**Hand-over note: enclosed part feeder with its own picking arm**

I visited a supplier of feeding equipment that sells to builders of assembly machines. Its customers change products often, and refitting a feeder for each new part costs them half a shift. They want one closed unit: loose parts go in at the back, and single parts come out at the front, ready to use.

**Volume and cost:** 120 a year. Our production cost may be 12,000 euros each. Nobody will pay for tooling.

**Parts:** 3 to 50 mm long, up to 30 g, mostly metal and plastic, some rubber. They want 40 a minute.

**Hopper:** holds 150 N of parts. An operator fills it from behind the machine.

**Changeover:** one minute without tools, once the hopper is empty.

**Handover:** the machine's nest is on our centre line, 200 mm in front of our base. Its top is 200 mm above the machine table. The fingertips must rise 40 mm above it. Nothing may stay in the nest's space between parts.

**Room:** 550 mm wide, 650 mm high above the table, and 1,700 mm long with the arm stretched out. It is fixed to a flat table from above; the hole pattern is ours to choose.

**Mass:** 34 kg, as two fitters lift it into place.

**Supply:** 230 V, 50 Hz, 360 W. IP20, indoors, 5 to 40 °C.

**Connections:** Ethernet, USB, and an 8-pole M12 socket that brings in the machine's emergency stop and guard door on two channels. A stop must not let the arm drop.

**Standards:** EN 60204-1 for the electrics, with every cover near the mains earthed, and ISO 13854 for gaps that could crush a finger.

The machine builder's fitters will service it on the line, so they need to reach the drives without taking the unit off the table.

The designer's answer:

## What one minute and 40 parts ask for

At 40 a minute, each part has 1.5 s. A one-minute changeover rules out anything shaped to one part, so the unit must find parts lying anyhow.

The arm has to fetch parts inside the housing and put them down 200 mm in front of it. Its payload is only 30 g, so its own mass sets the loads.

## Finding, lifting and handing out

| Choice | Taken | Rejected | Why |
|---|---|---|---|
| Sorting | shaken, backlit tray under a camera | vibrating bowl | a bowl's track is made for one part |
| Dosing | two-step pusher and vibrating chute | cleated belt | its running edges can trap thin parts; the steps leave 0.25 mm |
| Arm | hanging SCARA | linear gantry | 422 mm of travel, from the far end of the tray's level floor to the nest, leaves a beam in the nest's space |
| Reduction | two belt stages | strain-wave gears | stock belts and pulleys suit the 12,000 euros better |

The order from the rear is hopper, steps, chute, tray, arm and window. Mains and supplies lie low, under a catch pan that also keeps stray parts off them.

## An arm that turns inside its own frame

The inner link is 125 mm long with a 24 mm end radius, so it sweeps 149 mm. The nearest corner of an upright is √(135² + 70²) = 152 mm from the shoulder. A link 10 mm longer would hit it.

The outer link adds 120 mm, for a reach of 245 mm. The far corner of the tray's level floor is √(92² + 227²) = 244.9 mm away. Beyond that floor, a 30° ramp leads parts back down.

| Axis | Needed | Available |
|---|---|---|
| Lift | about 4 kg × (9.81 + 4) = 55 N | 0.32 N m × 2π / 0.010 m × 0.85 = 170 N |
| Shoulder | about 0.032 kg m² × 63 rad/s² = 2.0 N m | first belt: 39 N × 6.4 mm × 16 = 4.0 N m, rated 3.6 after losses |
| Elbow | about 0.0045 kg m² × 94 rad/s² = 0.4 N m | 0.095 × 13.5 = 1.3 N m, rated 1.2 |
| Tool turn | small inertia | 0.1 × 2.25 = 0.22 N m, rated 0.2 |
| Jaws | 0.3 N part weight, up to 2.0 N inertia | 12 N a jaw; 2 × 12 × 0.2 friction = 4.8 N |

The stretched arm loads the shoulder with about 2 N m. Its bearings are 32.5 mm apart, so this puts about 62 N on each. The second belt's pull adds to that, but both together are little for a 25 × 37 mm bearing. Four uprights hold the deck; 30 N sideways moves it about 0.08 mm. In the arm, only the lift needs a brake, since gravity doesn't turn its other axes.

At the top of its overtravel, the inner link's lid stays 25 mm below the upper plate, the finger gap of ISO 13854.

## Steps that let nothing fall through

Two acetal pushers rise 95 mm on either side of a fixed step. The ledges are about 28 mm deep and slope toward the wall. The pushers are 160.5 mm wide between cheeks 161 mm apart. From 20 to 40 °C they outgrow the aluminium by 160.5 × 87e-6 × 20 = 0.28 mm, which leaves 0.22 mm of play. The bars that space the cheeks therefore have milled ends. The play is gone at 56 °C, so how warm the steps get must be worked out.

## Shaking without shaking the camera

Four voice coils give 41 N on about 1 kg of tray and carrier, or about 4 g. Driven out of phase, they rock the tray and move the parts. The counterweight stands on rubber mounts.

The chute swings on leaf springs. Its full ±0.4 mm at 50 Hz would give 4 g; what the 40 N magnet reaches must be tested. A steel weight on two outriggers brings the drive's centre of mass on to the line of throw. The camera hangs on a 10 mm plate set on edge.

## Made without tooling

At 120 a year, a mould or press tool isn't worth its price, and the brief pays for none.

| Pieces | Material | Process | What it asks of the shape |
|---|---|---|---|
| Covers, panels, cheeks | aluminium 5052 | laser, bend or roll | constant thickness, reliefs at folds |
| Hopper | stainless 304 | laser, bend, weld | square inner seam edges |
| Base, links, lift | aluminium 6061 | milling | bearing seats bored in one set-up |
| Uprights | aluminium 6063 | sawn profile | threads in the core |
| Steps, tray | acetal | milling | even floor over the backlight |
| Shafts | steel C45 | turning | bearing seats in one chucking |
| Carriage guards | PETG | printing | upright walls, no support |

The base plate is 15 mm thick and windowed to save mass. Motors, drives, bearings, rails, ball screw, slip rings, coils, optics and supplies are bought.

## Leads that never twist

Cables reach the carriage in two free loops. Capsule slip rings in the three hollow shafts take the turning. The gripper's motor stays in the spindle, so an exchanged gripper has no leads.

On a stop, the drives first brake on their ramps. At standstill the lift's drive closes its brake while the torque still holds; 0.3 s after the stop, the torque of all drives is switched off. Base, rear wall, pan, rear cover, front frame, lower panel and hood each have an earth lead of their own, as coated screw joints can't be trusted. So do the two step cheeks, the hopper and the step guard, but theirs start at screws in the base plate's rear edge: the mains terminals' ten earth ways are taken, and the rear wall leaves the cheeks only 0.5 mm a side.

## Assembly and service

Arm, lift, shaker, chute drive and step feeder are built on the bench. The base takes the uprights, lower panel and electrics, then the chute drive, pan, shaker and tray. The upper deck follows with the arm, then the rear cover with its wall, step feeder, front frame, front panel and hood.

Five screws open the front panel to the servo drives. Four screws free the hood, which then hangs on its earth lead only. The tray has two thumb screws, the gripper a latch, and the baffle lifts off.

Hood, baffle and hopper travel apart and are fitted on the table. The hopper takes eight screws and its earth lead; four of these screws also hold the fixed step, so they stay in the cheeks on the way.

## Check against the brief

| Target | Verdict |
|---|---|
| 40 a minute | **Missed** with moves in sequence: 327° / 360 = 0.91 s swing + 284 mm / 400 = 0.71 s lift + 12 mm / 60 = 0.20 s jaws = 1.82 s, or 33 a minute before acceleration. Ramps of 0.10 s on two swings and four lifts make it 2.42 s, or 25. Lifts must overlap swings; to be tested |
| 3 to 50 mm | **Missed with one gripper:** it takes widths of 2 to 14 mm; wider parts need another on the same latch |
| 30 g | Met: 4.8 N of grip for 0.3 N of weight and at most 0.03 × (4 + 27 + 35) = 2.0 N from lift, ramps and swing |
| 150 N in hopper | To be tested; each front cheek screw carries about 180 N. Whether light parts fit its volume must be worked out |
| Changeover | To be tested; no tools needed |
| Handover | Met in reach and height: 250 mm in front of the base for the nest's 200, fingertips 182 to 262 mm high for the 240 asked; the arm folds back behind the nose, which ends 8 mm behind the nest's centre and is 177 mm above its top there. Whether the nest's space reaches up to the nose must be asked of the buyer |
| Room | Met: 500 of 550 wide, 591 of 650 high, about 1,525 of 1,700 long; four knob screws hold it from above |
| 34 kg | Not yet shown, even with hood, hopper and baffle fitted on the table: the whole weighs about 39 kg, and 39.0 − 3.2 − 2.9 − 0.2 = 32.7 kg are lifted. That leaves 1.3 kg for the leads, whose mass must be added up |
| 360 W | To be tested: the supplies could give 240 + 120 W, and their losses would come on top. The servo drives' current limits are therefore set to take no more than 4 A together at 48 V: (192 + 120) / 0.88 = 355 W |
| IP20, 5 to 40 °C | To be tested; vent slots are 5 mm wide, but the front opening is 304 mm, so the pan must keep the test finger from live parts. The heat inside has to be worked out |
| Connections, stop | To be tested: the three sockets are there. If the lift's brake closed only once the torque is off, the arm could sag first. The lift's ramp takes 400 / 4,000 = 0.10 s and its brake 0.10 s to close, so it holds after 0.20 s, and the torque stays on for 0.30 s. The brake acts through the lift's belt, but its 0.35 N m / 0.0115 m = 30 N is little for a belt that carries 180 N |
| Earthing | **Missed** at four leads, the rest to be tested: eleven pieces have a lead of their own, but those of the step cheeks, hopper and step guard run in the open behind the rear wall. EN 60204-1 asks for 4 mm² of copper there, and they have 1.5 mm². About 23 milliohm expected at worst on the seven from the terminals; the four from the base plate's edge add up to 0.15 m × 12 = 2 milliohm of wire, and their contacts, to the base's own path |
| Finger gap | **Missed** at the uprights and at the sides of the front opening, which the inner link passes at 3 mm; 25 mm under the upper plate. This stays open until the buyer confirms that the machine's guard door keeps hands out |
| Service | **Missed** for chute drive and step slide, the rest to be tested: the front panel opens on the line, but the outer drives stand partly behind its frame, and the large drives' rear screws are about 130 mm in. Front frame, rear cover, chute drive and step feeder are screwed from below, so they come off only with the unit off the table; the two missed drives need screws within reach on the line |
| 12,000 euros | Not costed; stock belts and untooled pieces serve it, but all pieces must be priced before release |

Weak spots:
- The hopper's floor slopes only 25°, so rubber parts may need a push; a steeper floor or a vibrator on it must be worked out.
- The jaw guide dips 3 mm below the tray's rim, so parts close to a wall must first be shaken inward.
- Shoulder peaks of 5 N m put about 49 N on its 39 N first belt, and elbow peaks of 2 N m about 29 N on its 26 N one; the drives' peaks must be limited to what the belts carry, and their life must be tested.
- The pushers must be centred with feeler gauges.

## A second gripper, four thicker leads and screws within reach, still to be drawn

The model below doesn't yet have the gripper for parts wider than 14 mm. The stroke of its jaws, their drive from the same pinion and their room in the tray have to be worked out.

Nor does it have the 4 mm² earth leads, with ring terminals to suit, for the step cheeks, hopper and step guard. Screws that free the chute drive and the step slide on the line are missing too. All of these hold up its release.

design.py (build123d, millimetres) builds the pieces and their assembly, and ends with product, the parts list, where each made piece names the folder of its shop programs. Its other words: bodies: what moves as one, the first standing still; joins: how the copies of a body hold; joints: a tree, each at 0 in the pose drawn; stops: copies that meet at the end of a range; couples: gears, screws, belts and cables; springs: their two ends; cables: drawn only; order: each copy with the way it comes from, and how far; show: about six seconds of the product at work; stands: false if it is held, hung or bolted down; mounted: what a wall, door or bench holds; part_of: the larger machine; carries: the load of its use; yearly: how many are made in a year; spec: the ratings, loads, sizes and flows of such a product; drives: what moves each axis; tools: tool points with their payload; unit: two parts of one bought reducer or screw. Part 1 of 5:

FILE: design.py
"""Enclosed flexible part feeder: step feeder, dosing chute, backlit shaker, camera and a hanging SCARA with a gripper."""
import math
from functools import cache

from build123d import *


# ---- Housing. x across, y to the rear from the lower front panel, z up from the bench.
BASE_T, BASE_L, HALF = 15, 846, 180
EAR_HALF, EAR_W, EAR_R, KNOB_X, KNOB_L = 215, 32, 4, 199, 25
BENCH = Pos(0, 0, KNOB_L - BASE_T)  # the knob screws reach below the base, into the bench
ROOF, ROOF_R, SKIN, HOOD_GAP, FOOT_W = 573, 45, 1.5, 2.5, 15
INSIDE = HALF - SKIN
EDGE_BREAK, FOOT_TOP = 0.3, BASE_T + 10  # cut edges that a hand meets are broken; the notches at the folded feet are out of its reach
LEAN = 25  # rear wall, step feeder and the rear edges of the covers
NOSE_Y, NOSE_Z, THROAT_Z, THROAT_R = -192, 377, 283, 100
HOOD_NOSE, HOOD_KNEE, HOOD_TOE, HOOD_HEEL, HOOD_HEM = (-159, 399), (-16, 334), 130, 652, 4
HOOD_SCREW_Y, HOOD_SCREW_Z, STANDOFF_D = (138, 578), 26, 7.1
REAR_Y, KNEE_Z, REAR_FRONT = 834, 135, 560
PANEL_Y, PANEL_T, PANEL_Z, ARCH_T = -188, 3, 379, 6
PANEL_HOLES = [(-168, 396), (168, 396), (-168, 528), (168, 528), (0, 562)]
APRON_Y, WALL_T, WINDOW_HALF, SILL_Z = 1, 2, 152, 196
NOTCH, NOSE_NOTCH, REAR_NOTCH = (3, 10), (-187, 457), (-4, 317)  # slots in the sides: size; y and z; n and u
WALL_Y = REAR_Y - 6
LIGHT_Y, LIGHT_W, LIGHT_H, LIGHT_R, LIGHT_PITCH = 580, 50, 18, 8, 40
SCREEN, SCREEN_N, SCREEN_U = (242, 16, 165), 86, 356
VESA, STAND_PITCH = 75, 130  # VESA 75 on the touch panel's back

# ---- Frame
UPRIGHT_W, UPRIGHT_X, UPRIGHT_Y = 30, 150, (80, 270)
TOP_Z, TOP_T, TOP_END = 425, 8, 290  # 25 above the inner link at the top of its overtravel: room for a finger, to ISO 13854
TOP_FACE, TOP_FRONT = TOP_Z + TOP_T, PANEL_Y + PANEL_T + ARCH_T
RIB_X, RIB_RELIEF, FOOT_SINK, DIN_Y, FEEDER_Y, FEEDER_PITCH, WEIGHT_Y = 68, 7, 4.5, 355, 540, (90, 120), 735
FEEDER_ROWS = (FEEDER_Y - FEEDER_PITCH[1] / 2, FEEDER_Y + FEEDER_PITCH[1] / 2)
PAN_HALF, PAN_Y, PAN_Z, PAN_T, PAN_RIM = 165, (287, 801), 185, 1, 12  # the catch pan between the parts' way and the electrics

# ---- Hopper and step feeder, in the rear wall's frame: x across, n out of the wall, u up along it.
INCLINE = Pos(0, WALL_Y, KNEE_Z) * Rot(LEAN, 0, 0)
HOPPER_HALF, HOPPER_T, HOPPER_RIM, HOPPER_FLOOR = 249, 1, 331, -52
HOPPER_BACK, HOPPER_CORNER, HOPPER_KEEL, HOPPER_CHINE, LIP_HALF, LIP_U = 450, 152, 286, 10, 216, 19
STEP_HALF, STEP_T, STEP_PLAY, STEP_STROKE, CHEEK_T = 80.5, 28, 0.25, 95, 3  # ledges for parts to 50, gaps of half an M3 washer
STEP_BEVEL, STEP_SKIN, STEP_WEB, PUSHER_L, YOKE_T = 15, 6, 44, 93, 8  # the ledges slope 40 degrees
LOWER_TOP, STEP_TOP, UPPER_TOP, DROP_TOP, STEP_FOOT = -61, 25.5, 17, 111, -64  # the ledges' low edges, from the hopper to the chute
MOUTH_TOP, GUARD_Y, GUARD_TOP, BAR_T, DROP_T, TABLE_U = 175, 978, 143, 8, 6, (-115, -85)
BAFFLE_N, BAFFLE_U, BAFFLE_Z, BAFFLE_TAB = 140, 43, HOPPER_RIM + 1, (800, 816)  # its lower edge lies below the top of the drop wall
NECK_HALF, NECK_N = STEP_HALF + CHEEK_T, 3 * STEP_T

# ---- Shaker and dosing chute
TRAY_W, TRAY_RIM = 196, 197
TRAY_L, TRAY_Y, TRAY_H, TRAY_FLOOR, TRAY_WALL = 236, 138, 20, 4.5, 6
RAMP_Y, RAMP_SLOPE = 222, 30  # the level floor ends within the arm's reach, and a ramp under the chute's lip leads down to it
PILLAR_H, MOUNT_D, MOUNT_H, WEIGHT_T, CARRIER_T, SHAKE = 85, 15, 25, 6, 6, 1  # the mounts are tuned to 25 Hz, half the working frequency
MOUNT_TOP, CARRIER_Z = BASE_T + PILLAR_H + MOUNT_H, TRAY_RIM - TRAY_H - CARRIER_T
SHAKER_W, SHAKER_L, COIL_X, COIL_Y, COIL_H, COIL_GAP = 260, TRAY_L + 20, 114, 110, CARRIER_Z - MOUNT_TOP - WEIGHT_T, 1
SPRING_D, SPRING_WIRE, SPRING_FREE = 29, 1.8, COIL_H + 1.5  # the empty tray floats at mid stroke
BACKLIGHT, BACKLIGHT_PITCH, BOARD_T, BOARD_LIFT, DIFFUSER_LIFT = (180, 236), (168, 224), 1.6, 12, 16
CHUTE_HALF, CHUTE_Y, CHUTE_Z, CHUTE_H, CHUTE_LIP, CHUTE_T, CHUTE_THROW = 87, (244, 781), 204, 30, 12, 1.5, 0.4
LEAF_LEAN, LEAF_W, LEAF_T, LEAF_PITCH, CLAMP_T = 20, 60, 0.8, 36, 2
BLOCK_W, BLOCK_L, BLOCK_T, BLOCK_Y = 70, 160, 12, 515
WEIGHT_L, WEIGHT_H, OUTRIGGER_T = 25, 70, 3  # the weight puts the drive's centre of mass on the chute's line of throw

# ---- Arm
SHOULDER_Y, INNER_L, STROKE, OVERTRAVEL, SWING, FOLD = -5, 125, 80, 1.5, 165, 165  # the working stroke ends 0.5 above the tray's floor
OUTER_L, OUTER_Z, OUTER_H, OUTER_R, LID_T, LINK_WALL = 120, 310.5, 38.5, 16, 1.5, 2
TOOL_Z, TOOL_D, TOOL_H, TOOL_FLAT, INDEX_FLAT, PAD_X, PAD_W, PAD_H = 308, 32, 24, 12.5, 15.3, 17.5, 20, 11
SPIGOT_D, SPIGOT_L, KEY_Y, KEY_PIN, KEY_OUT, GRIP_MOTOR_D, GRIP_MOTOR_L = 17, 22.5, 11.5, (2.5, 8), 2.5, 12, 32
LATCH_Z, LATCH_PITCH, LATCH_PIN, LATCH_GAP, LATCH_STROKE = -7, 13, 2.5, 0.6, 2.2
LATCH_BORE, LATCH_BUSH_L, LATCH_GUIDE = 5, 2, (LATCH_PIN + 0.1, 6)
# The latch's cone bears on the lower edge of its hole in the spigot, and so draws the gripper up against the flange
CONE_X, CONE_D, CONE_L, CONE_ANGLE, LATCH_HOLE, LATCH_RISE = 6.5, 2, 2.6, 15, 3.3, 0.12
LATCH_SPRING_D, LATCH_WIRE, LATCH_FITTED, LATCH_FREE = 4.6, 0.45, 5.4, 8  # 4 N shut, 8 N open
GUIDE_W, GUIDE_ROOM, GUIDE_H, GUIDE_T, GUIDE_FRONT, ROD_X, ROD_Z, ROD_D = 14, 12, 10, 3, 2, 4.3, -6.5, 2.5
FINGER_W, FINGER_T, FINGER_Z, FINGER_GAP = 8, 5, -22, 14
JAW_STROKE = 6  # grips widths of 2 to 14; wider parts take another gripper on the same latch, which has no leads
LUG_L, LUG_Z, RACK_Z, FOOT_Z, JAW_PLAY = 2.3, -8.6, -13, -15.5, 0.2  # each jaw's lug rides on the other jaw's rod
LUG_SLOT, LUG_FLOAT = 2.53, 0.15  # the lug only keeps the jaw from turning: its slot lets the rods' pitch scatter so far each way
GEAR_M, GEAR_TEETH, PINION_Z = 0.3, 12, (-11.5, -7.5)
GEAR_R = GEAR_M * GEAR_TEETH / 2
# Heights in the outer link above its underside
OUTER_WEB, OUTER_FLOOR, OUTER_BOSS, OUTER_HUB, PILOT_H, HUB_BOLTS = 11.5, 14.5, 23.5, 27.5, 3, 7.2
# The inner link, and heights in it above its underside
INNER_Z, INNER_H, INNER_R0, INNER_R1, INNER_WAIST, INNER_FLOOR, INNER_WEB, WEB_T, FLANGE_BOLTS = 352.5, 44, 32, 24, 88, 22, 27, 3, 19
INNER_LID_T, IDLER_Y, IDLER_D, IDLER_SEAT, IDLER_TRAVEL, IDLER_HEAD_ROOM = 2, -94, 14, 14, 6, 11  # the idler is drawn at the slack end of its travel
DUCT, DUCT_W, DUCT_Z = [(0, 0), (28.3, 0), (28.3, -91), (10, -112)], 4, 35  # the cable's own channel, walled off from the belts
# End stops, at 168 degrees: radius from the axis; pin's diameter and length; its sleeve's diameter and length
ELBOW_STOP, ELBOW_PIN, ELBOW_SLEEVE = 22, (3, 10), (6, 2.5)
SHOULDER_STOP, SHOULDER_PIN, SHOULDER_SLEEVE = 29, (4, 18), (8, 9)
BUFFER_D, BUFFER_H, DOWEL, DIAMOND_D, DIAMOND_LAND = 8, 3, (4, 16), 3.98, 0.8
# Slip rings: diameter and length of the capsule, and of its rotor's stub
SHOULDER_RING, ELBOW_RING, SPINDLE_RING = (12.4, 45, 9, 4), (7.9, 17, 4, 3), (6.5, 12, 3, 2)
# Carriage and lift
DECK_Z, DECK_T, BIG_PULLEY_Z, HOUSING_D, HOUSING_TOP, HOUSING_BOLTS, COUNTER_H = 432, 10, 407, 46, 470, 26.5, 24
DECK_TOP = DECK_Z + DECK_T
RAIL_X, RAIL_Y, RAIL_Z, RAIL_L, RAIL_PITCH, BLOCK_H, SLIDER_L, BACK_T = 45, -62, 425.5, 144, 40, 16, 58.8, 10
COLUMN_X, COLUMN_D, COLUMN_WEB, COLUMN_BLADE = (31, 55), 28, 6, 10
BACK_Y, HEAD_Z, HEAD_T, SCREW_Y, SCREW_LEAD, HOLDER_H, NUT_FLANGE = RAIL_Y + BLOCK_H, 546, 12, -66, 10, 24, 6
SLIDER_Z, NUT_Z = RAIL_Z + (RAIL_L + STROKE) / 2, HEAD_Z - BUFFER_H - OVERTRAVEL - HOLDER_H
SLIDER_THREAD, SLIDER_SINK = 4, 3.2  # MGN15H block: M3, 4 deep
SERVO_BOLTS, SERVO_PILOT = 23, 30  # 40 mm servo flange: bolt circle 46, pilot 30
SHOULDER_SERVO_L = 95
SERVO_SOCKET = (24.5, 0, 8 - SHOULDER_SERVO_L)  # the mouth of the shoulder servo's socket, from its flange
# The carriage's guard fills the upper plate's window over the whole stroke: its limits from the deck's underside
DECK_X, DECK_HALF, SHROUD_Z, SHROUD_T, SHROUD_PLAY, SHROUD_GAP = (-RAIL_X - 17, 134), SHOULDER_Y - BACK_Y, (-32, 84), 1.5, 0.2, 2.5
CAMERA_Y, CAMERA_Z, CAMERA_W, CAMERA_ARM_T, BRACKET_T = 124, 493, 29, 10, 3

PITCH = {1.6: 0.35, 2: 0.4, 2.5: 0.45, 3: 0.5, 4: 0.7, 5: 0.8, 6: 1, 8: 1.25}
CLEAR = {1.6: 1.8, 2: 2.4, 3: 3.4, 4: 4.5, 5: 5.5, 6: 6.6, 8: 9}
PRESS = 0.02  # holes for m6 dowel pins are reamed so much under size
TOOTHED_T = 0.5  # toothed lock washer DIN 6798 for M4
WELD_FLANGE, WELD_STUD_L, LUG_REACH = (9, 1), 12, 18  # M4 weld stud: its flange and length; ring terminal: from its eye to its end
CLINCH = {3: (4.2, 6.3, 1.5), 4: (5.4, 7.9, 2)}  # self-clinching nuts: hole, body, height
BEARINGS = {"F625": (5, 16, 5, 18, 1), "F608": (8, 22, 7, 25, 1.5), "F6801": (12, 21, 5, 23, 1.1), "F6804": (20, 32, 7, 35, 1.5), "F6805": (25, 37, 7, 40, 1.5)}  # bore, outside, width, flange
SEATS = {size: outside - 0.01 for size, (_, outside, *_) in BEARINGS.items()}  # the middle of M7
LOCKNUTS = {"KM0": (10, 0.75, 18, 4, 13.5), "KM3": (17, 1, 28, 5, 24), "KM4": (20, 1, 32, 6, 26)}  # DIN 981: thread, pitch, outside, width, face
# Pitch, teeth, teeth, length, width. At a width of 9, GT2 carries 39 N and 3GT 180 N
BELTS = {"lift": (3, 24, 24, 174, 9), "shoulder 1": (2, 80, 20, 200, 9), "shoulder 2": (3, 80, 20, 285, 9),
         "elbow 1": (2, 72, 16, 188, 6), "elbow 2": (3, 42, 14, 180, 9), "turn": (2, 36, 16, 214, 6)}
BELT_BACK = 0.35  # of the pitch
UP, DOWN, LEFT, RIGHT, FRONT, BACK = (0, 0, 1), (0, 0, -1), (-1, 0, 0), (1, 0, 0), (0, -1, 0), (0, 1, 0)
CUT = Mode.SUBTRACT


def sin(angle):
    return math.sin(math.radians(angle))


def cos(angle):
    return math.cos(math.radians(angle))


def tan(angle):
    return math.tan(math.radians(angle))


def centres(belt):
    """Centre distance of the two pulleys under a stock belt."""
    pitch, large, small, length, _ = BELTS[belt]
    free, step = length - pitch * (large + small) / 2, pitch * (large - small) / (2 * math.pi)
    return (free + math.sqrt(free ** 2 - 8 * step ** 2)) / 4


def tip_radius(pitch, teeth):
    return pitch * teeth / (2 * math.pi) - 0.127 * pitch


def beside_belt(belt, along, d):
    """How far from the line of centres a roller touches the belt's back, so far along from the large pulley."""
    pitch, large, small, *_ = BELTS[belt]
    lean = math.degrees(math.asin((tip_radius(pitch, large) - tip_radius(pitch, small)) / centres(belt)))
    return (tip_radius(pitch, large) + BELT_BACK * pitch + d / 2 - along * sin(lean)) / cos(lean)


def on_wall(n, u):
    """y and z of a point in the rear wall's frame."""
    return WALL_Y + n * cos(LEAN) - u * sin(LEAN), KNEE_Z + n * sin(LEAN) + u * cos(LEAN)


def at_rim(n):
    return (HOPPER_RIM - KNEE_Z - n * sin(LEAN)) / cos(LEAN)


def facing(way, points):
    """Places whose z axis, the side of a screw's head, points that way."""
    return [Plane(point, z_dir=way).location for point in points]


def level(z, points, way=UP):
    return facing(way, [(x, y, z) for x, y in points])


def both(*points):
    return [(side * x, *rest) for x, *rest in points for side in (-1, 1)]


def sideways(x, points):
    """Places on the left and the right face, from y and z."""
    return [place for side in (-1, 1) for place in facing((side, 0, 0), [(side * x, y, z) for y, z in points])]


def square(radius, x=0, y=0):
    return [(x + radius * cos(a), y + radius * sin(a)) for a in (45, 135, 225, 315)]


def moved(points, x, y):
    return [(a + x, b + y) for a, b in points]


def within(frame, places):
    return [frame * place for place in places]


def raised(places, height):
    return [place * Pos(0, 0, height) for place in places]


# ---- Where the groups stand
ELBOW_Y = SHOULDER_Y - INNER_L
TOOL_Y = ELBOW_Y - OUTER_L
TURN_MOTOR_Y = centres("turn") - OUTER_L
ELBOW_COUNTER_Y = centres("elbow 2") - INNER_L
ELBOW_MOTOR_Y = ELBOW_COUNTER_Y + centres("elbow 1")
COUNTER_X = centres("shoulder 2")
IDLER_X = -beside_belt("elbow 2", IDLER_Y + INNER_L, IDLER_D)
SHOULDER_MOTOR_X = COUNTER_X + centres("shoulder 1")
LIFT_MOTOR_Y = SCREW_Y - centres("lift")
INNER, OUTER, TOOL, GRIPPER = Pos(0, SHOULDER_Y, INNER_Z), Pos(0, ELBOW_Y, OUTER_Z), Pos(0, TOOL_Y, TOOL_Z), Pos(0, TOOL_Y, TOOL_Z - TOOL_H)
DECK, HEAD, SHAKER = Pos(0, SHOULDER_Y, DECK_Z), Pos(0, 0, HEAD_Z), Pos(0, TRAY_Y, 0)
LEAF_RISE = CHUTE_Z - BLOCK_T - MOUNT_TOP
LEAF_SPAN = LEAF_RISE / cos(LEAF_LEAN)
BLOCK, BAR = Pos(0, BLOCK_Y, MOUNT_TOP + BLOCK_T / 2), Pos(0, BLOCK_Y + LEAF_RISE * tan(LEAF_LEAN), CHUTE_Z - BLOCK_T / 2)

KNOB_HOLES = both((KNOB_X, EAR_W / 2), (KNOB_X, BASE_L - EAR_W / 2))
UPRIGHT_HOLES = both(*[(UPRIGHT_X, y) for y in UPRIGHT_Y])
APRON_HOLES, APRON_TABS = [(-120, 13), (0, 13), (120, 13)], both((165, 13))
FRONT_FEET, REAR_FEET = both((171, 124), (171, 154)), both((171, 610), (171, 770))
PAN_FEET, PAN_HOLES = both((105, 278)), [(747, 168), (775, 168)]
WALL_FEET, CHEEK_FEET = both((125, 814)), both((RIB_X, 750), (RIB_X, 790))
FRAME_HOLES = [(-110, TOP_Z + TOP_T / 2), (0, TOP_Z + TOP_T / 2)]
ARCH_HOLES = both((150, TOP_Z + TOP_T / 2), (50, TOP_Z + TOP_T / 2))
SHAKER_FEET, DRIVE_FEET = both((RIB_X, 10 - TRAY_L / 2), (RIB_X, TRAY_L / 2 - 10)), both((24, FEEDER_ROWS[0]), (24, WEIGHT_Y))
PILLAR_HOLES = [(x, y + TRAY_Y) for x, y in SHAKER_FEET]
OUTRIGGER_HOLES, WEIGHT_HOLES = [(y, MOUNT_TOP + BLOCK_T / 2) for y in (550, 580)], [(WEIGHT_Y, MOUNT_TOP + z) for z in (20, 40)]
DIN_HOLES, EARTH_HOLE = both((143, DIN_Y)), (-140, FEEDER_ROWS[1])
FEEDER_BOARD, FEEDER_X = (100, 130), 107
FEEDER_HOLES = [(FEEDER_X + side * FEEDER_PITCH[0] / 2, y) for y in FEEDER_ROWS for side in (-1, 1)]
FEEDER_PLUGS = {**{f"Coil {k + 1}": (19 * k - 28.5, -58) for k in range(4)}, "Chute": (-43, 12), "Supply": (-43, 38), "Step": (-18, 58), "Bus": (14, 58),
                "Status": (43, 38), "Ring light": (43, 20), "Backlight": (43, 4)}
STATUS_BOARD, LIGHT_HOLES, STATUS_PLUG, BACKLIGHT_PLUG = (52, 40), both((LIGHT_PITCH / 2, 0)), (0, -15), (76, 87.5)
COIL_HOLES, TRAY_HOLES = both((COIL_X, -COIL_Y), (COIL_X, COIL_Y)), both((TRAY_W / 2 + 10, 0))
COIL_LEAD_HOLES = both((COIL_X, 10 - COIL_Y), (COIL_X, COIL_Y - 10))
BACKLIGHT_HOLES = both(*[(BACKLIGHT_PITCH[0] / 2, side * BACKLIGHT_PITCH[1] / 2) for side in (-1, 1)])
CHUTE_HOLES, ARMATURE_HOLES, MAGNET_HOLES = both((22, -60), (22, 0), (22, 60)), both((12, -36)), both((12, 12))
LEAF_HOLES = [Pos(0, side * BLOCK_L / 2, 0) * Rot(-LEAF_LEAN, 0, 0) * place for side in (-1, 1) for place in facing((0, side, 0), both((LEAF_PITCH / 2, 0, 0)))]
DROP_HOLES, SLIDE_BAR_HOLES = [(-DROP_T / 2, 25), (-DROP_T / 2, 75)], [(-30, -60), (-30, -20)]
STEP_HOLES, NECK_HOLES, GUARD_HOLES = [(44, 14), (44, -18)], [(62, 90), (62, 160)], [(GUARD_Y - 14, 55), (GUARD_Y - 14, 100)]
SILL_HOLES = [(NECK_N + BAR_T / 2, HOPPER_FLOOR - u) for u in (8, 20)]
PUSHERS, PUSHER_HOLES = [Pos(0, 0, UPPER_TOP), Pos(0, 2 * STEP_T, LOWER_TOP)], [(11, -57), (11, -81)]
YOKE_X, YOKE_HOLES = (STEP_WEB + YOKE_T) / 2, [(n + at.position.Y, u + at.position.Z) for at in PUSHERS for n, u in PUSHER_HOLES]
SLIDE_HOLES, TABLE_HOLES = both((11, -60), (11, -20)), both((YOKE_X, TABLE_U[0] + 7), (YOKE_X, TABLE_U[1] - 7))
STAND_HOLES = both(*[(STAND_PITCH / 2, SCREEN_U + side * 30) for side in (-1, 1)])
VESA_HOLES = both(*[(VESA / 2, SCREEN_U + side * VESA / 2) for side in (-1, 1)])
INLET_AT, INLET_PITCH, EARTH_STUD_Z = (-128, 75), 40, 120
# Earth studs: y and z in the left sides, the first two under the hood; x and z on the lower panel; x and y in the catch pan
FRAME_STUD, COVER_STUD, HOOD_STUD, APRON_STUD, PAN_STUD = (130, 70), (590, 70), (340, 90), (-155, 80), (-105, 430)
CHEEK_STUD, GUARD_STUD, HOPPER_STUD = (885, 60), (966, 40), (66, -18)  # y and z; the hopper's n and u
EDGE_EARTHS = (-107, -90, 90, 107)  # x of the earth screws in the base plate's rear edge: guard, cheeks, hopper
INLET_HOLES = [(INLET_AT[0] + x, INLET_AT[1]) for x in (-INLET_PITCH / 2, INLET_PITCH / 2)]
SOCKETS = {"Ethernet socket": (112, 95, 22), "USB socket": (150, 95, 22), "Stop socket": (130, 55, 16)}  # x, z, thread
COLUMN_HOLES, HEAD_HOLES, HEAD_DOWELS = both((37, -70), (48, -83)), both((38, -81)), both((49, -81))
RAIL_HOLES = [RAIL_L / 2 + k * RAIL_PITCH for k in (-1.5, -0.5, 0.5, 1.5)]
SLIDER_HOLES = both((12.5, -12.5), (12.5, 12.5))  # long size 15 miniature block: 25 x 25
LIFT_BUFFERS = both((25.5, -70))
NUT_HOLES, HOLDER_HOLES = both((16 * cos(30), -16 * sin(30)), (16 * cos(30), 16 * sin(30))), both((17, 18))
HOLDER_DOWELS, DECK_DOWELS = both((17, 6)), both((25, BACK_T / 2 - DECK_HALF))
BACK_HOLES = [(x, BACK_T / 2 - DECK_HALF) for x in (-42, 0, 42)]
SHROUD_HOLES = [(x, side * (DECK_HALF - inset)) for side, inset in ((-1, 15), (1, 6)) for x in (DECK_X[0] + 5, DECK_X[1] - 5)]
COUNTER_HOLES = [(0, -21), (0, 21)]
# Each drive's x, and the pitch of its screws and its height
DRIVES_Y, LARGE_DRIVE, SMALL_DRIVE = -113, (106, 62), (76, 26)
DRIVES = {"Elbow": (-98, LARGE_DRIVE), "Turn": (-128, SMALL_DRIVE), "Gripper": (-158, SMALL_DRIVE), "Lift": (128, LARGE_DRIVE), "Shoulder": (158, LARGE_DRIVE)}
DRIVE_HOLES = [(x, DRIVES_Y + side * pitch / 2) for x, (pitch, _) in DRIVES.values() for side in (-1, 1)]
WEBCAMS, WEBCAM_PITCH = [(-55, -150), (-95, 240)], 36
WEBCAM_HOLES = [(x + side * WEBCAM_PITCH / 2, y) for x, y in WEBCAMS for side in (-1, 1)]
LOOP_X, SERVO_LOOP, LOOP_H = -118, (155, 2), 50
LOOP_BRACKETS, LOOP_HOLES = [Pos(LOOP_X, SHOULDER_Y + 2), Pos(*SERVO_LOOP) * Rot(0, 0, 180)], [(0, 13), (0, 27)]
LOOP_FEET = [tuple((bracket * Pos(*hole)).position)[:2] for bracket in LOOP_BRACKETS for hole in LOOP_HOLES]
BRACKET_HOLES, CAMERA_HOLES = [(0, 205), (0, 255)], [(0, CAMERA_Z + 8), (0, CAMERA_Z + 30)]
INNER_LID_HOLES, INNER_FLOOR_HOLES = both((19.5, -32), (22.5, -109)), both((20, 14), (24, -62))
ELBOW_MOTOR_HOLES, MOTOR_PLATE_HOLES, TURN_MOTOR_HOLES = square(12), both((21, -16), (21, 16)), both((9.5, TURN_MOTOR_Y))
OUTER_LID_HOLES, GUIDE_HOLES, HUB_DOWEL = [(0, -18), (0, -62), (0, -90)], both((12, 0)), (0, 7.5)

# Turned shafts from the bottom: diameter and length of each step
SPINDLE_STEPS = [(SPIGOT_D - 0.02, SPIGOT_L), (26, 3.5), (16.04, 8), (14.5, 1.4), (12, 13.1), (9, 1.3), (10, 4.7)]
ELBOW_SHAFT_STEPS = [(22.98, 5), (20, 30), (15.6, 2), (17, 5)]
SHOULDER_SHAFT_STEPS = [(19.98, PILOT_H), (50, 10.5), (28, 25), (25, 38), (18.6, 1.6), (20, 7.4)]
HOUSING_STEPS = [(HOUSING_D - 0.03, 8.5), (60, 6), (HOUSING_D - 1, 22)]
ELBOW_COUNTER_STEPS = [(7, 1.5), (5, 39.6), (3, 1.3), (4, 3.6)]
SHOULDER_COUNTER_STEPS = [(12, 2.5), (8, 58.5), (4.6, 1.6), (6, 4.6)]
PLUNGER_STEPS = [(CONE_D + 2 * CONE_L * tan(CONE_ANGLE), CONE_L), (LATCH_BORE - 0.05, 1), (3.6, LATCH_FITTED - LATCH_STROKE), (LATCH_PIN, 7.8)]
SHOULDER_BORE, ELBOW_BORE, SPINDLE_BORE = [ring[0] + 0.1 for ring in (SHOULDER_RING, ELBOW_RING, SPINDLE_RING)]
CENTRE_HOLE = 1.5
ELBOW_FLAT, ELBOW_COUNTER_FLAT, SHOULDER_COUNTER_FLAT = (9, 29.7), (2.1, 25.2), (3.5, 29.2)  # from the axis, and from the foot


# ---- Features
def outline(points):
    """A polygon; a third number rounds that corner."""
    with BuildSketch() as sketch:
        Polygon(*[point[:2] for point in points], align=None)
        for x, y, radius in [point for point in points if len(point) > 2]:
            fillet(sketch.vertices().sort_by_distance((x, y, 0))[0], radius)
    face = sketch.face()
    return face if face.normal_at().Z > 0 else -face


def symmetric(points):
    return outline(points + [(-x, *rest) for x, *rest in reversed(points)])


def strip(points, t, radius):
    """Section of a folded sheet: one face runs through the points, the metal lies to its left."""
    ways = [(Vector(b) - Vector(a)).normalized() for a, b in zip(points, points[1:])]
    near, far = [], []
    for point, a, b in zip(points, ways[:1] + ways, ways + ways[-1:]):
        shift, turn = Vector(-a.Y - b.Y, a.X + b.X) * (t / (1 + a.dot(b))), a.cross(b).Z
        radii = [(), ()] if abs(turn) < 1e-6 else [(radius + t,), (radius,)][::1 if turn > 0 else -1]
        near.append((*point, *radii[0]))
        far.append((point[0] + shift.X, point[1] + shift.Y, *radii[1]))
    return outline(near + far[::-1])


def taper(r0, r1, length):
    """Two circles and their tangents, from the origin toward -y."""
    lean = math.degrees(math.asin((r0 - r1) / length))
    with BuildSketch() as sketch:
        with BuildLine():
            a, b = (r0 * cos(lean), -r0 * sin(lean)), (r1 * cos(lean), -length - r1 * sin(lean))
            ThreePointArc(a, (0, r0), (-a[0], a[1]))
            Line((-a[0], a[1]), (-b[0], b[1]))
            ThreePointArc((-b[0], b[1]), (0, -length - r1), b)
            Line(b, a)
        make_face()
    return sketch.face()


def prism(shape, plane, start, end, mode=Mode.ADD):
    extrude(plane.offset(start) * shape, end - start, dir=plane.z_dir, mode=mode)


def pad(x, y, z, radius=0, mode=Mode.ADD):
    """A block between the limits x, y and z, its upright corners rounded."""
    corner = (radius,) if radius else ()
    prism(outline([(x[0], y[0], *corner), (x[1], y[0], *corner), (x[1], y[1], *corner), (x[0], y[1], *corner)]), Plane.XY, *z, mode)


def span(size, middle=0):
    return middle - size / 2, middle + size / 2


def disc(d, z0, z1, mode=Mode.ADD):
    with Locations((0, 0, (z0 + z1) / 2)):
        Cylinder(d / 2, z1 - z0, mode=mode)


def hexagon(across, z0, z1, mode=Mode.ADD):
    prism(outline([(across / 2 / cos(30) * cos(a), across / 2 / cos(30) * sin(a)) for a in range(0, 360, 60)]), Plane.XY, z0, z1, mode)


def drill(places, d, depth):
    with Locations(*places):
        disc(d, -depth, 0, CUT)


def countersink(places, d, head):
    with Locations(*places):
        Cone(d / 2, head / 2, (head - d) / 2, align=(Align.CENTER, Align.CENTER, Align.MAX), mode=CUT)


def tap(places, d, depth):
    """A blind thread, drilled three pitches deeper."""
    drill(places, d, depth)
    drill(places, d - PITCH[d], depth + 3 * PITCH[d])


def seat(place, d, depth, through=True):
    """A close bore with a lead-in at each mouth."""
    drill([place], d, depth)
    countersink([place, place * Pos(0, 0, -depth) * Rot(180, 0, 0)][:1 + through], d, d + 0.8)


def slots(points, width, play, z, angle=0):
    with BuildSketch(mode=Mode.PRIVATE) as sketch:
        with Locations(*points):
            SlotCenterToCenter(2 * play, width, rotation=angle)
    prism(sketch.sketch, Plane.XY, *z, CUT)


def stepped(steps, bore=0, edge=0.3):
    """Half section of a shaft, with its outer corners chamfered."""
    points, z = [(bore / 2, 0)], 0
    for before, (d, length), after in zip([(0, 0)] + steps, steps, steps[1:] + [(0, 0)]):
        points += [(d / 2 - edge, z), (d / 2, z + edge)] if not before[0] else [(d / 2, z)]
        z += length
        points += [(d / 2, z - edge), (d / 2 - edge, z)] if after[0] < d else [(d / 2, z)]
    return Plane.XZ * outline(points + [(bore / 2, z)])


def saddle(half, top, radius, side_view, foot=None):
    """A cover rolled over both roof edges and trimmed to its side view; foot: the length folded in under each side."""
    with BuildLine(Plane.XZ.offset(-NOSE_Y + 10), mode=Mode.PRIVATE) as section:
        FilletPolyline((-half, 0), (-half, top), (half, top), (half, 0), radius=radius)
    skin = Shell.extrude(section.wire(), (0, BASE_L - NOSE_Y + 20, 0))
    limit = Solid.extrude(Plane.YZ.offset(-half - 1) * side_view, (2 * half + 2, 0, 0))
    skin = Shell([piece for face in skin.faces() for piece in (face & limit).faces()])
    roof = skin.faces().sort_by(Axis.Z)[-1]
    add(Solid.thicken(skin, -SKIN * roof.normal_at().Z))
    if foot:
        for side in (-1, 1):
            path = [(side * (half - FOOT_W), BASE_T), (side * half, BASE_T), (side * half, BASE_T + 3 * SKIN)]
            prism(strip(path[::side], SKIN, SKIN), Plane.XZ, -foot[1], -foot[0])


def fold_up(facets, folds, t, radius, relief=3):
    """Facets of a sheet (corners, way of the metal), joined by bends along the edges that the pairs in folds share."""
    plates = [Solid.extrude(Face(Wire.make_polygon(corners)), way * t) for corners, way in facets]
    for pair in folds:
        p, q = [corner for corner in facets[pair[0]][0] if corner in facets[pair[1]][0]]
        along, ways = (q - p).normalized(), [facets[k][1] for k in pair]
        inward = [way.cross(along) * math.copysign(1, way.cross(along).dot(plates[k].center() - p)) for k, way in zip(pair, ways)]
        angle, hollow = ways[0].get_angle(ways[1]), inward[1].dot(ways[0]) > 0
        back = (radius + t * hollow) * tan(angle / 2)
        for k, way in zip(pair, inward):
            plates[k] = plates[k].split(Plane(p + way * back, z_dir=way), Keep.TOP)
        a, b = p + inward[0] * back + along * relief, q + inward[0] * back - along * relief
        axis = Axis(a + ways[0] * (radius + t if hollow else -radius), ways[0].cross(ways[1]))
        plates.append(Solid.revolve(Face(Wire.make_polygon([a, b, b + ways[0] * t, a + ways[0] * t])), angle, axis))
    for plate in plates:
        add(plate)


def break_edges(sheet, t, size, where=lambda at: True):
    """A sheet too large for the tumbler has its cut edges brushed, on both faces; size 0 leaves them as the laser cut them."""
    def on_rim(edge, a, b):
        narrow = [2 * face.area < t * sum(side.length for side in face.edges()) for face in (a, b)]
        return narrow[0] != narrow[1] and abs(a.normal_at(edge @ 0.5).dot(b.normal_at(edge @ 0.5))) < 0.1

    beside = {}
    for face in sheet.faces():
        for edge in face.edges():
            beside.setdefault(edge, []).append(face)
    if size:
        chamfer([edge for edge, faces in beside.items() if len(faces) == 2 and not edge.is_closed and edge.length > 4 * t and where(edge @ 0.5) and on_rim(edge, *faces)], size)


# ---- Housing
def make_base_plate():
    with BuildPart() as part:
        prism(symmetric([(EAR_HALF, 0, EAR_R), (EAR_HALF, EAR_W, EAR_R), (HALF, EAR_W, 6.5), (HALF, BASE_L - EAR_W, 6.5),
                         (EAR_HALF, BASE_L - EAR_W, EAR_R), (EAR_HALF, BASE_L, EAR_R)]), Plane.XY, 0, BASE_T)
        ribs = [(0, 48), *[(y, UPRIGHT_W) for y in UPRIGHT_Y], *[(y, 14) for y in (DIN_Y, *FEEDER_ROWS, WEIGHT_Y)], (BASE_L, 80)]
        for (y0, w0), (y1, w1) in zip(ribs, ribs[1:]):
            for x in ((-HALF + 16, -RIB_X - 7), span(2 * RIB_X - 14), (RIB_X + 7, HALF - 16)):
                pad(x, (y0 + w0 / 2, y1 - w1 / 2), (0, BASE_T), 10, CUT)
        pad(span(2 * UPRIGHT_X - UPRIGHT_W - 10), (24, WEIGHT_Y - 7), (0, RIB_RELIEF), 10, CUT)
        drill(level(BASE_T, KNOB_HOLES + UPRIGHT_HOLES), CLEAR[8], BASE_T)
        drill(level(0, UPRIGHT_HOLES, DOWN), 15, 8.5)
        drill(level(BASE_T, FRONT_FEET + REAR_FEET + WALL_FEET + CHEEK_FEET), CLEAR[4], BASE_T)
        drill(level(0, FRONT_FEET + REAR_FEET + WALL_FEET + CHEEK_FEET, DOWN), 8, FOOT_SINK)
        drill(level(BASE_T, DRIVE_FEET), CLEAR[5], BASE_T)
        drill(level(0, DRIVE_FEET, DOWN), 10, RIB_RELIEF)
        drill(level(BASE_T, PILLAR_HOLES), 5, BASE_T)
        drill(level(BASE_T, APRON_HOLES + PAN_FEET + DIN_HOLES + [EARTH_HOLE]), 4, BASE_T)
        tap(level(BASE_T, FEEDER_HOLES), 3, 8)
        tap(facing(BACK, [(x, BASE_L, BASE_T / 2) for x in EDGE_EARTHS]), 4, 9)
    return part.part


def make_hood(broken=EDGE_BREAK):
    top = ROOF + HOOD_GAP + SKIN
    with BuildPart() as part:
        saddle(HALF + HOOD_GAP + SKIN, top, ROOF_R + HOOD_GAP + SKIN, outline([
            (HOOD_TOE, HOOD_HEM, 3), (HOOD_HEEL, HOOD_HEM, 3), (HOOD_HEEL - (top + 5 - HOOD_HEM) * tan(LEAN), top + 5),
            (HOOD_NOSE[0], top + 5), (*HOOD_NOSE, 6), (*HOOD_KNEE, 110)]))
        drill(sideways(HALF + HOOD_GAP + SKIN, [(y, HOOD_SCREW_Z) for y in HOOD_SCREW_Y]), CLEAR[5], SKIN)
        break_edges(part.part, SKIN, broken)
    return part.part


def make_front_frame(broken=EDGE_BREAK):
    heel, band, fold = HOOD_SCREW_Y[0] + 27, HOOD_NOSE[0] + 27, BASE_T + 2 * SKIN  # under the hood
    with BuildPart() as part:
        saddle(HALF, ROOF, ROOF_R, outline([
            (0, fold), (heel, fold), (heel, 50, 20), (30, 350, 20), (30, TOP_FACE + 13, 10), (band, TOP_FACE + 13, 10), (band, ROOF + 5),
            (NOSE_Y, ROOF + 5), (NOSE_Y, NOSE_Z, 4), (0, THROAT_Z, THROAT_R)]), foot=(0, heel))
        drill(sideways(HALF, FRAME_HOLES), CLEAR[4], SKIN)
        drill(sideways(HALF, [(HOOD_SCREW_Y[0], HOOD_SCREW_Z)]), STANDOFF_D, SKIN)
        drill(level(BASE_T + SKIN, FRONT_FEET), CLINCH[4][0], SKIN)
        drill(facing(LEFT, [(-HALF, *FRAME_STUD)]), CLEAR[4], SKIN)
        pad(span(2 * HALF), span(NOTCH[0], NOSE_NOTCH[0]), span(NOTCH[1], NOSE_NOTCH[1]), mode=CUT)
        break_edges(part.part, SKIN, broken)
    return part.part


def make_rear_cover(broken=EDGE_BREAK):
    top, fold = ROOF + 5, BASE_T + 2 * SKIN
    with BuildPart() as part:
        saddle(HALF, ROOF, ROOF_R, outline([
            (REAR_FRONT, fold), (REAR_Y, fold), (REAR_Y, KNEE_Z, 60), (REAR_Y - (top - KNEE_Z) * tan(LEAN), top),
            (REAR_FRONT - (top - KNEE_Z) * tan(LEAN), top), (REAR_FRONT, KNEE_Z, 60)]), foot=(REAR_FRONT, REAR_Y))
        drill(sideways(HALF, [(HOOD_SCREW_Y[1], HOOD_SCREW_Z)]), STANDOFF_D, SKIN)
        drill(level(BASE_T + SKIN, REAR_FEET), CLINCH[4][0], SKIN)
        drill(sideways(HALF, PAN_HOLES), CLEAR[3], SKIN)
        drill(facing(LEFT, [(-HALF, *COVER_STUD)]), CLEAR[4], SKIN)
        with Locations(INCLINE * Pos(0, *REAR_NOTCH)):
            Box(2 * HALF, *NOTCH, mode=CUT)
        drill(within(Pos(0, LIGHT_Y), level(ROOF, LIGHT_HOLES)), CLEAR[3], SKIN)
        drill(level(ROOF, [(0, LIGHT_Y)]), 26, SKIN)  # under the light cap
        break_edges(part.part, SKIN, broken)
    return part.part


def nose_section():
    half, top, radius = INSIDE - 0.5, ROOF - SKIN - 0.5, ROOF_R - SKIN - 0.5
    return symmetric([(half, PANEL_Z, 2), (half, top, radius)])


def make_front_panel(broken=EDGE_BREAK):
    with BuildPart() as part:
        prism(nose_section(), Plane.XZ, 0, PANEL_T)
        holes = facing(FRONT, [(x, -PANEL_T, z) for x, z in PANEL_HOLES])
        drill(holes, CLEAR[4], PANEL_T)
        countersink(holes, CLEAR[4], 9)
        break_edges(part.part, PANEL_T, broken)
    return part.part


def make_panel_frame():
    with BuildPart() as part:
        prism(nose_section(), Plane.XZ, 0, ARCH_T)
        prism(symmetric([(158, TOP_FACE + 6, 8), (158, 552, 26)]), Plane.XZ, 0, ARCH_T, CUT)
        prism(symmetric([(140, PANEL_Z - 1), (140, TOP_Z - 6, 8)]), Plane.XZ, 0, ARCH_T, CUT)
        drill(facing(FRONT, [(x, -ARCH_T, z) for x, z in PANEL_HOLES]), 4, ARCH_T)
        holes = facing(FRONT, [(x, -ARCH_T, z) for x, z in ARCH_HOLES])
        drill(holes, CLEAR[4], ARCH_T)
        countersink(holes, CLEAR[4], 9)
    return part.part


def make_lower_panel(broken=EDGE_BREAK):
    half, foot = INSIDE - 0.5, HALF - FOOT_W - 2
    with BuildPart() as part:
        prism(strip([(21, TOP_Z), (APRON_Y, TOP_Z), (APRON_Y, BASE_T), (21, BASE_T)], WALL_T, WALL_T), Plane.YZ, -half, half)
        prism(symmetric([(WINDOW_HALF, SILL_Z, 4), (WINDOW_HALF, TOP_Z + 1)]), Plane.XZ, -30, 0, CUT)
        for x in ((-HALF, -foot), (foot, HALF)):
            pad(x, (0, 30), (BASE_T, BASE_T + 2 * WALL_T), mode=CUT)
        drill(level(BASE_T + WALL_T, APRON_HOLES), CLEAR[4], WALL_T)
        drill(level(TOP_Z, APRON_TABS), CLINCH[4][0], WALL_T)
        break_edges(part.part, WALL_T, broken, lambda at: at.Z > FOOT_TOP)
    return part.part


def make_rear_wall(broken=EDGE_BREAK):
    half, foot, top = INSIDE - 0.5, HALF - FOOT_W - 2, ROOF - SKIN
    ridge = (top - KNEE_Z) / cos(LEAN)
    edge, wall = ridge - 2 * WALL_T * tan((90 - LEAN) / 2), Plane(INCLINE) * Plane.XZ.location
    with BuildPart() as part:
        prism(strip([(WALL_Y - 24, BASE_T), (WALL_Y, BASE_T), (WALL_Y, KNEE_Z), on_wall(0, ridge), (LIGHT_Y - 24, top)], WALL_T, WALL_T), Plane.YZ, -half, half)
        for side in (-1, 1):
            corner = [(40, edge), (half, edge, 50), (half, edge - 60), (HALF, edge - 60), (HALF, ridge + 90), (40, ridge + 90)]
            prism(outline([(side * x, *rest) for x, *rest in corner]), Plane(wall), -1, 90, CUT)
            pad(sorted((side * foot, side * HALF)), (WALL_Y - 30, REAR_Y), (BASE_T, BASE_T + 2 * WALL_T), mode=CUT)
            with BuildSketch(Plane(wall)):
                with Locations((side * 128, 320)):
                    with GridLocations(0, 12, 1, 9):
                        SlotOverall(60, 5)
            extrude(amount=WALL_T, mode=CUT)
        pad(span(2 * NECK_HALF + 1), (WALL_Y - 40, REAR_Y), (BASE_T, KNEE_Z + 10), mode=CUT)
        prism(symmetric([(NECK_HALF + 0.5, 0), (NECK_HALF + 0.5, MOUTH_TOP, 2)]), Plane(wall), 0, WALL_T, CUT)
        drill(within(INCLINE, facing(BACK, [(x, 0, u) for x, u in STAND_HOLES])), CLEAR[4], WALL_T)
        drill(within(INCLINE, facing(BACK, [(0, 0, SCREEN_U)])), 16.4, WALL_T)
        drill(level(BASE_T + WALL_T, WALL_FEET), CLINCH[4][0], WALL_T)
        drill(within(Pos(0, LIGHT_Y), level(top, LIGHT_HOLES)), CLEAR[3], WALL_T)
        drill(level(top, [(0, LIGHT_Y)]), 26, WALL_T)
        pad(span(28.5, INLET_AT[0]), (WALL_Y - WALL_T, WALL_Y), span(60.5, INLET_AT[1]), mode=CUT)
        drill(facing(BACK, [(x, WALL_Y, z) for x, z in INLET_HOLES]), CLINCH[3][0], WALL_T)
        drill(facing(BACK, [(INLET_AT[0], WALL_Y, EARTH_STUD_Z)]), CLEAR[4], WALL_T)
        for x, z, d in SOCKETS.values():
            drill(facing(BACK, [(x, WALL_Y, z)]), d + 0.4, WALL_T)
        break_edges(part.part, WALL_T, broken, lambda at: at.Z < top - 3 * WALL_T and (at.Z > FOOT_TOP or at.Y < WALL_Y - 2 * WALL_T))
    return part.part


def make_light_cap():
    with BuildPart() as part:
        pad(span(LIGHT_W), span(LIGHT_W), (0, LIGHT_H), LIGHT_R)
        pad(span(30), span(40), (0, LIGHT_H - 3), 6, CUT)
        tap(level(0, LIGHT_HOLES, DOWN), 3, 10)
    return part.part


def make_screen_stand():
    web, wing = VESA / 2 + 15, STAND_PITCH / 2 + 10
    with BuildPart() as part:
        path = [(wing, BRACKET_T), (web, BRACKET_T), (web, SCREEN_N), (-web, SCREEN_N), (-web, BRACKET_T), (-wing, BRACKET_T)]
        prism(strip(path, BRACKET_T, BRACKET_T), Plane.XY, *span(VESA + 16))
        drill(facing(BACK, [(x, BRACKET_T, u - SCREEN_U) for x, u in STAND_HOLES]), CLINCH[4][0], BRACKET_T)
        drill(facing(BACK, [(x, SCREEN_N, u - SCREEN_U) for x, u in VESA_HOLES]), CLEAR[4], BRACKET_T)
        drill(facing(BACK, [(0, SCREEN_N, 0)]), 50, BRACKET_T)
    return part.part


# ---- Frame
def upright_section():
    """Slot profile 30 x 30, slot 8."""
    half = UPRIGHT_W / 2
    flank = [(4, half), (4, half - 2), (8.5, half - 2), (8.5, half - 4.5), (4, 6)]
    side = [(half - 1, half)] + flank + [(-x, y) for x, y in reversed(flank)] + [(1 - half, half)]
    return [(round(x * cos(a) - y * sin(a), 3), round(x * sin(a) + y * cos(a), 3)) for a in (0, 90, 180, 270) for x, y in side]


def upright_hollows():
    corner = [(10, 10), (UPRIGHT_W / 2 - 1.5, 10), (UPRIGHT_W / 2 - 1.5, UPRIGHT_W / 2 - 1.5), (10, UPRIGHT_W / 2 - 1.5)]
    return [[(i * x, j * y) for x, y in corner] for i in (-1, 1) for j in (-1, 1)]


def make_upright():
    length = TOP_Z - BASE_T
    with BuildPart() as part:
        prism(outline(upright_section()), Plane.XY, 0, length)
        for hollow in upright_hollows():
            prism(outline(hollow), Plane.XY, 0, length, CUT)
        disc(8 - PITCH[8], 0, length, CUT)
        drill(level(length, [(0, 0)]) + level(0, [(0, 0)], DOWN), 8, 18)
    return part.part


NUT_POCKET = (span(42), (SCREW_Y - 16.5, BACK_Y + 3), (2, TOP_T), 5.5)  # its floor keeps fingers from the ball screw

def make_upper_plate():
    gap = SHROUD_PLAY + SHROUD_T + SHROUD_GAP
    with BuildPart() as part:
        pad(span(2 * INSIDE), (TOP_FRONT, TOP_END), (0, TOP_T), 2)
        pad((DECK_X[0] - gap, DECK_X[1] + gap), span(2 * (DECK_HALF + gap), SHOULDER_Y), (0, TOP_T), 2, CUT)
        for x, y in (*[(span(34, side * RAIL_X), (RAIL_Y - 0.5, BACK_Y)) for side in (-1, 1)], ((-22, 31), span(46, LIFT_MOTOR_Y))):
            pad(x, y, (0, TOP_T), 1, CUT)
        for x, y in ((span(130), span(110, CAMERA_Y)), ((-160, -85), (105, 222)), ((85, 160), (105, 245))):
            pad(x, y, (0, TOP_T), 4, CUT)
        pad(*NUT_POCKET, CUT)
        drill(level(TOP_T, UPRIGHT_HOLES), CLEAR[8], TOP_T)
        drill(level(TOP_T, APRON_TABS), CLEAR[4], TOP_T)
        drill(level(TOP_T, COLUMN_HOLES + BRACKET_HOLES), CLEAR[5], TOP_T)
        countersink(level(0, COLUMN_HOLES + BRACKET_HOLES, DOWN), CLEAR[5], 11.2)
        drill(level(TOP_T, DRIVE_HOLES + LOOP_FEET), 4, TOP_T)
        drill(level(TOP_T, WEBCAM_HOLES + LIFT_BUFFERS), 3, TOP_T)
        drill(level(TOP_T, WEBCAMS), 20, TOP_T)
        tap(sideways(INSIDE, [(y, z - TOP_Z) for y, z in FRAME_HOLES]), 4, 9)
        tap(facing(FRONT, [(x, TOP_FRONT, z - TOP_Z) for x, z in ARCH_HOLES]), 4, 8)
    return part.part


def make_camera_bracket():
    """A plate on edge, so that the camera's lowest mode lies far above the feeder's 50 Hz."""
    face, high, toe, heel = CAMERA_Y + CAMERA_W / 2, CAMERA_Z - TOP_FACE, BRACKET_HOLES[0][1] - 10, BRACKET_HOLES[1][1] + 10
    with BuildPart() as part:
        prism(outline([(toe, 0), (heel, 0), (heel, 18, 6), (toe, high - 2, 20), (face + 12, high - 2, 6.5), (face + 12, high + 38, 3), (face, high + 38),
                       (face, high - 16, 6), (toe - 18, 32, 12), (toe, 14, 12)]), Plane.YZ, *span(CAMERA_ARM_T))
        drill(facing(FRONT, [(x, face, z - TOP_FACE) for x, z in CAMERA_HOLES]), CLEAR[3], 12)
        tap(level(0, BRACKET_HOLES, DOWN), 5, 10)
    return part.part


def make_catch_pan():
    """Parts that leave the chute land on it, and its front wall shuts the electrics off from the tray."""
    (front, rear), t, rim, ear = PAN_Y, PAN_T, PAN_HALF - 3 * PAN_T, span(46, sum(y for y, _ in PAN_HOLES) / 2)
    with BuildPart() as part:
        prism(strip([(front - 16, BASE_T), (front + t, BASE_T), (front + t, PAN_Z), (rear, PAN_Z)], t, 1.2), Plane.YZ, -rim, rim)
        prism(strip([(-PAN_HALF, PAN_Z + PAN_RIM), (-PAN_HALF, PAN_Z), (PAN_HALF, PAN_Z), (PAN_HALF, PAN_Z + PAN_RIM)], t, 1.2), Plane.XZ, 3 - ear[0], -front - 6)
        low = PAN_HOLES[0][1] - 8
        prism(strip([(t - INSIDE, low), (t - INSIDE, PAN_Z), (INSIDE - t, PAN_Z), (INSIDE - t, low)], t, 1.2), Plane.XZ, -ear[1], -ear[0])
        for side in (-1, 1):
            pad(sorted((side * (UPRIGHT_X - UPRIGHT_W), side * HALF)), span(60, front), (BASE_T, BASE_T + 5), mode=CUT)
        pad(span(LEAF_W + 12), (BLOCK_Y - 76, BLOCK_Y + 122), span(4, PAN_Z), 4, CUT)  # under the chute, and over no electrics
        pad(span(2 * NECK_HALF + 3), (WEIGHT_Y - WEIGHT_L / 2 - 4, BASE_L), span(4, PAN_Z), 4, CUT)
        drill(level(BASE_T + t, PAN_FEET) + level(PAN_Z + t, [PAN_STUD]), CLEAR[4], t)
        drill(sideways(INSIDE, PAN_HOLES), CLINCH[3][0], t)
    return part.part


def make_loop_bracket():
    """Cables are tied to it at the foot of a loop to the carriage: the arm's on the left, the shoulder servo's on the right."""
    with BuildPart() as part:
        prism(strip([(0, LOOP_H), (0, 0), (34, 0)], WALL_T, WALL_T), Plane.YZ, -14, 14)
        drill(level(WALL_T, LOOP_HOLES), CLEAR[4], WALL_T)
        with BuildSketch(Plane.XZ):
            with Locations(*both((9, LOOP_H - 8), (9, LOOP_H - 24))):
                SlotOverall(6, 3, rotation=90)
        extrude(amount=-WALL_T, mode=CUT)
    return part.part


# ---- Hopper and step feeder
def on_hopper_seam(at):
    """Floor and sides meet with their inner edges, which stay square for the weld."""
    inside = abs(at.X) < HOPPER_HALF + 0.01 and at.Y < HOPPER_BACK + 0.01 and at.Z > HOPPER_FLOOR - 0.01
    return inside and at.Z < at_rim(at.Y) - 1 and (at.Z < HOPPER_FLOOR + 2 or at.Y > HOPPER_BACK - 2)


def make_hopper_floor(broken=EDGE_BREAK):
    front = NECK_N + 2  # its edge lies on the sill
    with BuildPart() as part:
        path = [(HOPPER_BACK - 16, LIP_U), (HOPPER_BACK, LIP_U), (HOPPER_BACK, HOPPER_FLOOR), (front, HOPPER_FLOOR)]
        prism(strip(path, HOPPER_T, 4), Plane.YZ, -HOPPER_HALF, HOPPER_HALF)
        for side in (-1, 1):
            prism(outline([(side * NECK_HALF, NECK_N), (side * HOPPER_HALF, HOPPER_KEEL), (side * HOPPER_HALF, NECK_N)]), Plane.XY, HOPPER_FLOOR - HOPPER_T, HOPPER_FLOOR, CUT)
            pad(sorted((side * LIP_HALF, side * HOPPER_HALF)), span(40, HOPPER_BACK), (at_rim(HOPPER_BACK), LIP_U + HOPPER_T), mode=CUT)
        break_edges(part.part, HOPPER_T, broken, lambda at: not on_hopper_seam(at))
    return part.part


@cache
def make_hopper_side_right(broken=EDGE_BREAK):
    rim, chine, keel = (Vector(HOPPER_HALF, n, u) for n, u in ((HOPPER_CORNER, at_rim(HOPPER_CORNER)), (HOPPER_CORNER, HOPPER_CHINE), (HOPPER_KEEL, HOPPER_FLOOR)))
    neck, toe, out = Vector(NECK_HALF, NECK_N, at_rim(NECK_N)), Vector(NECK_HALF, NECK_N, HOPPER_FLOOR), Vector(RIGHT)
    flank = [rim, chine, keel, Vector(HOPPER_HALF, HOPPER_BACK, HOPPER_FLOOR), Vector(HOPPER_HALF, HOPPER_BACK, at_rim(HOPPER_BACK))]
    tab = [neck, toe, toe + Vector(0, -48, 14), neck + Vector(0, -48, 0)]
    with BuildPart() as part:
        fold_up([(flank, out), ([rim, chine, toe, neck], (rim - chine).cross(toe - chine).normalized()),
                 ([chine, keel, toe], (toe - chine).cross(keel - chine).normalized()), (tab, out)], [(0, 1), (0, 2), (1, 3)], HOPPER_T, 1.5)
        drill(facing(RIGHT, [(NECK_HALF + HOPPER_T, n, u) for n, u in STEP_HOLES + NECK_HOLES]), CLEAR[4], HOPPER_T)
        break_edges(part.part, HOPPER_T, broken, lambda at: not on_hopper_seam(at))
    return part.part


def make_hopper_side_left(broken=EDGE_BREAK):
    return mirror(make_hopper_side_right(broken), Plane.YZ)


@cache
def make_step_cheek_right(broken=EDGE_BREAK):
    toe, heel, fold, under, tab = WEIGHT_Y, BASE_L - 1, BASE_T + 2 * CHEEK_T, HOPPER_FLOOR - HOPPER_T, BAFFLE_Z + 6
    tail = (GUARD_Y - on_wall(0, under)[0]) / cos(LEAN)
    top = lambda n: on_wall(n, at_rim(n) + (BAFFLE_Z - HOPPER_RIM) / cos(LEAN))
    with BuildPart() as part:
        prism(outline([(toe, fold), (heel + 10, fold), (heel + 10, 2, 3), (GUARD_Y - 2, 2, 3), on_wall(tail - 2, under), on_wall(NECK_N - 1, under),
                       (*on_wall(NECK_N - 1, BAFFLE_U), 6), (*on_wall(BAFFLE_N, BAFFLE_U), 3), (*top(BAFFLE_N), 3),
                       (BAFFLE_TAB[1], BAFFLE_Z), (BAFFLE_TAB[1], tab, 3), (BAFFLE_TAB[0], tab, 3), (BAFFLE_TAB[0], BAFFLE_Z),
                       (*top(1), 3), on_wall(1, MOUTH_TOP - 8), (toe, 270, 10)]), Plane.YZ, STEP_HALF, NECK_HALF)
        pad(span(2 * HALF), (toe, CHUTE_Y[1] + 3), (CHUTE_Z - 4, CHUTE_Z + CHUTE_LIP + 3), mode=CUT)  # the chute is wider than the steps
        prism(strip([(RIB_X - 9, BASE_T), (NECK_HALF, BASE_T), (NECK_HALF, fold + 2)], CHEEK_T, CHEEK_T), Plane.XZ, -heel, -toe)
        drill(level(BASE_T + CHEEK_T, CHEEK_FEET), CLINCH[4][0], CHEEK_T)
        drill(facing(RIGHT, [(NECK_HALF, *on_wall(*hole)) for hole in STEP_HOLES]), CLEAR[4], CHEEK_T)
        sunk = facing(RIGHT, [(NECK_HALF, *on_wall(*hole)) for hole in DROP_HOLES + SLIDE_BAR_HOLES + SILL_HOLES])
        drill(sunk, CLEAR[3], CHEEK_T)
        countersink(sunk, CLEAR[3], 6.7)
        flush = facing(LEFT, [(STEP_HALF, *on_wall(*hole)) for hole in NECK_HOLES])
        drill(flush, CLEAR[4], CHEEK_T)
        countersink(flush, CLEAR[4], 9)
        drill(facing(RIGHT, [(NECK_HALF, *hole) for hole in GUARD_HOLES]), 3, CHEEK_T)
        break_edges(part.part, CHEEK_T, broken, lambda at: at.Z > FOOT_TOP)
    return part.part


def make_step_cheek_left(broken=EDGE_BREAK):
    return mirror(make_step_cheek_right(broken), Plane.YZ)


def make_drop_wall():
    with BuildPart() as part:
        pad(span(2 * STEP_HALF), (-DROP_T, 0), (DROP_TOP - 100, DROP_TOP))
        tap(sideways(STEP_HALF, DROP_HOLES), 3, 8)
    return part.part


def make_slide_bar():
    (n, low), (_, high) = SLIDE_BAR_HOLES
    with BuildPart() as part:
        pad(span(2 * STEP_HALF), span(BAR_T, n), (low - 10, high + 10))
        tap(sideways(STEP_HALF, SLIDE_BAR_HOLES), 3, 8)
        drill(facing(FRONT, [(x, n - BAR_T / 2, u) for x, u in SLIDE_HOLES]), CLEAR[4], BAR_T)
    return part.part


def make_sill():
    with BuildPart() as part:
        pad(span(2 * STEP_HALF), (NECK_N, NECK_N + BAR_T), (HOPPER_FLOOR - HOPPER_T - 25, HOPPER_FLOOR - HOPPER_T))
        tap(sideways(STEP_HALF, SILL_HOLES), 3, 8)
    return part.part


def make_baffle():
    """It holds the heap back from the steps and roofs them; it lifts off the cheeks' tabs."""
    corner, half = on_wall(BAFFLE_N, at_rim(BAFFLE_N) + (BAFFLE_Z - HOPPER_RIM) / cos(LEAN)), NECK_HALF + 6
    with BuildPart() as part:
        prism(strip([(on_wall(4, at_rim(4))[0], BAFFLE_Z), corner, on_wall(BAFFLE_N, BAFFLE_U)], SKIN, SKIN), Plane.YZ, -half, half)
        for side in (-1, 1):
            pad(span(CHEEK_T + 1, side * (STEP_HALF + CHEEK_T / 2)), (BAFFLE_TAB[0] - 0.4, BAFFLE_TAB[1] + 0.4), (BAFFLE_Z, BAFFLE_Z + SKIN), mode=CUT)
    return part.part
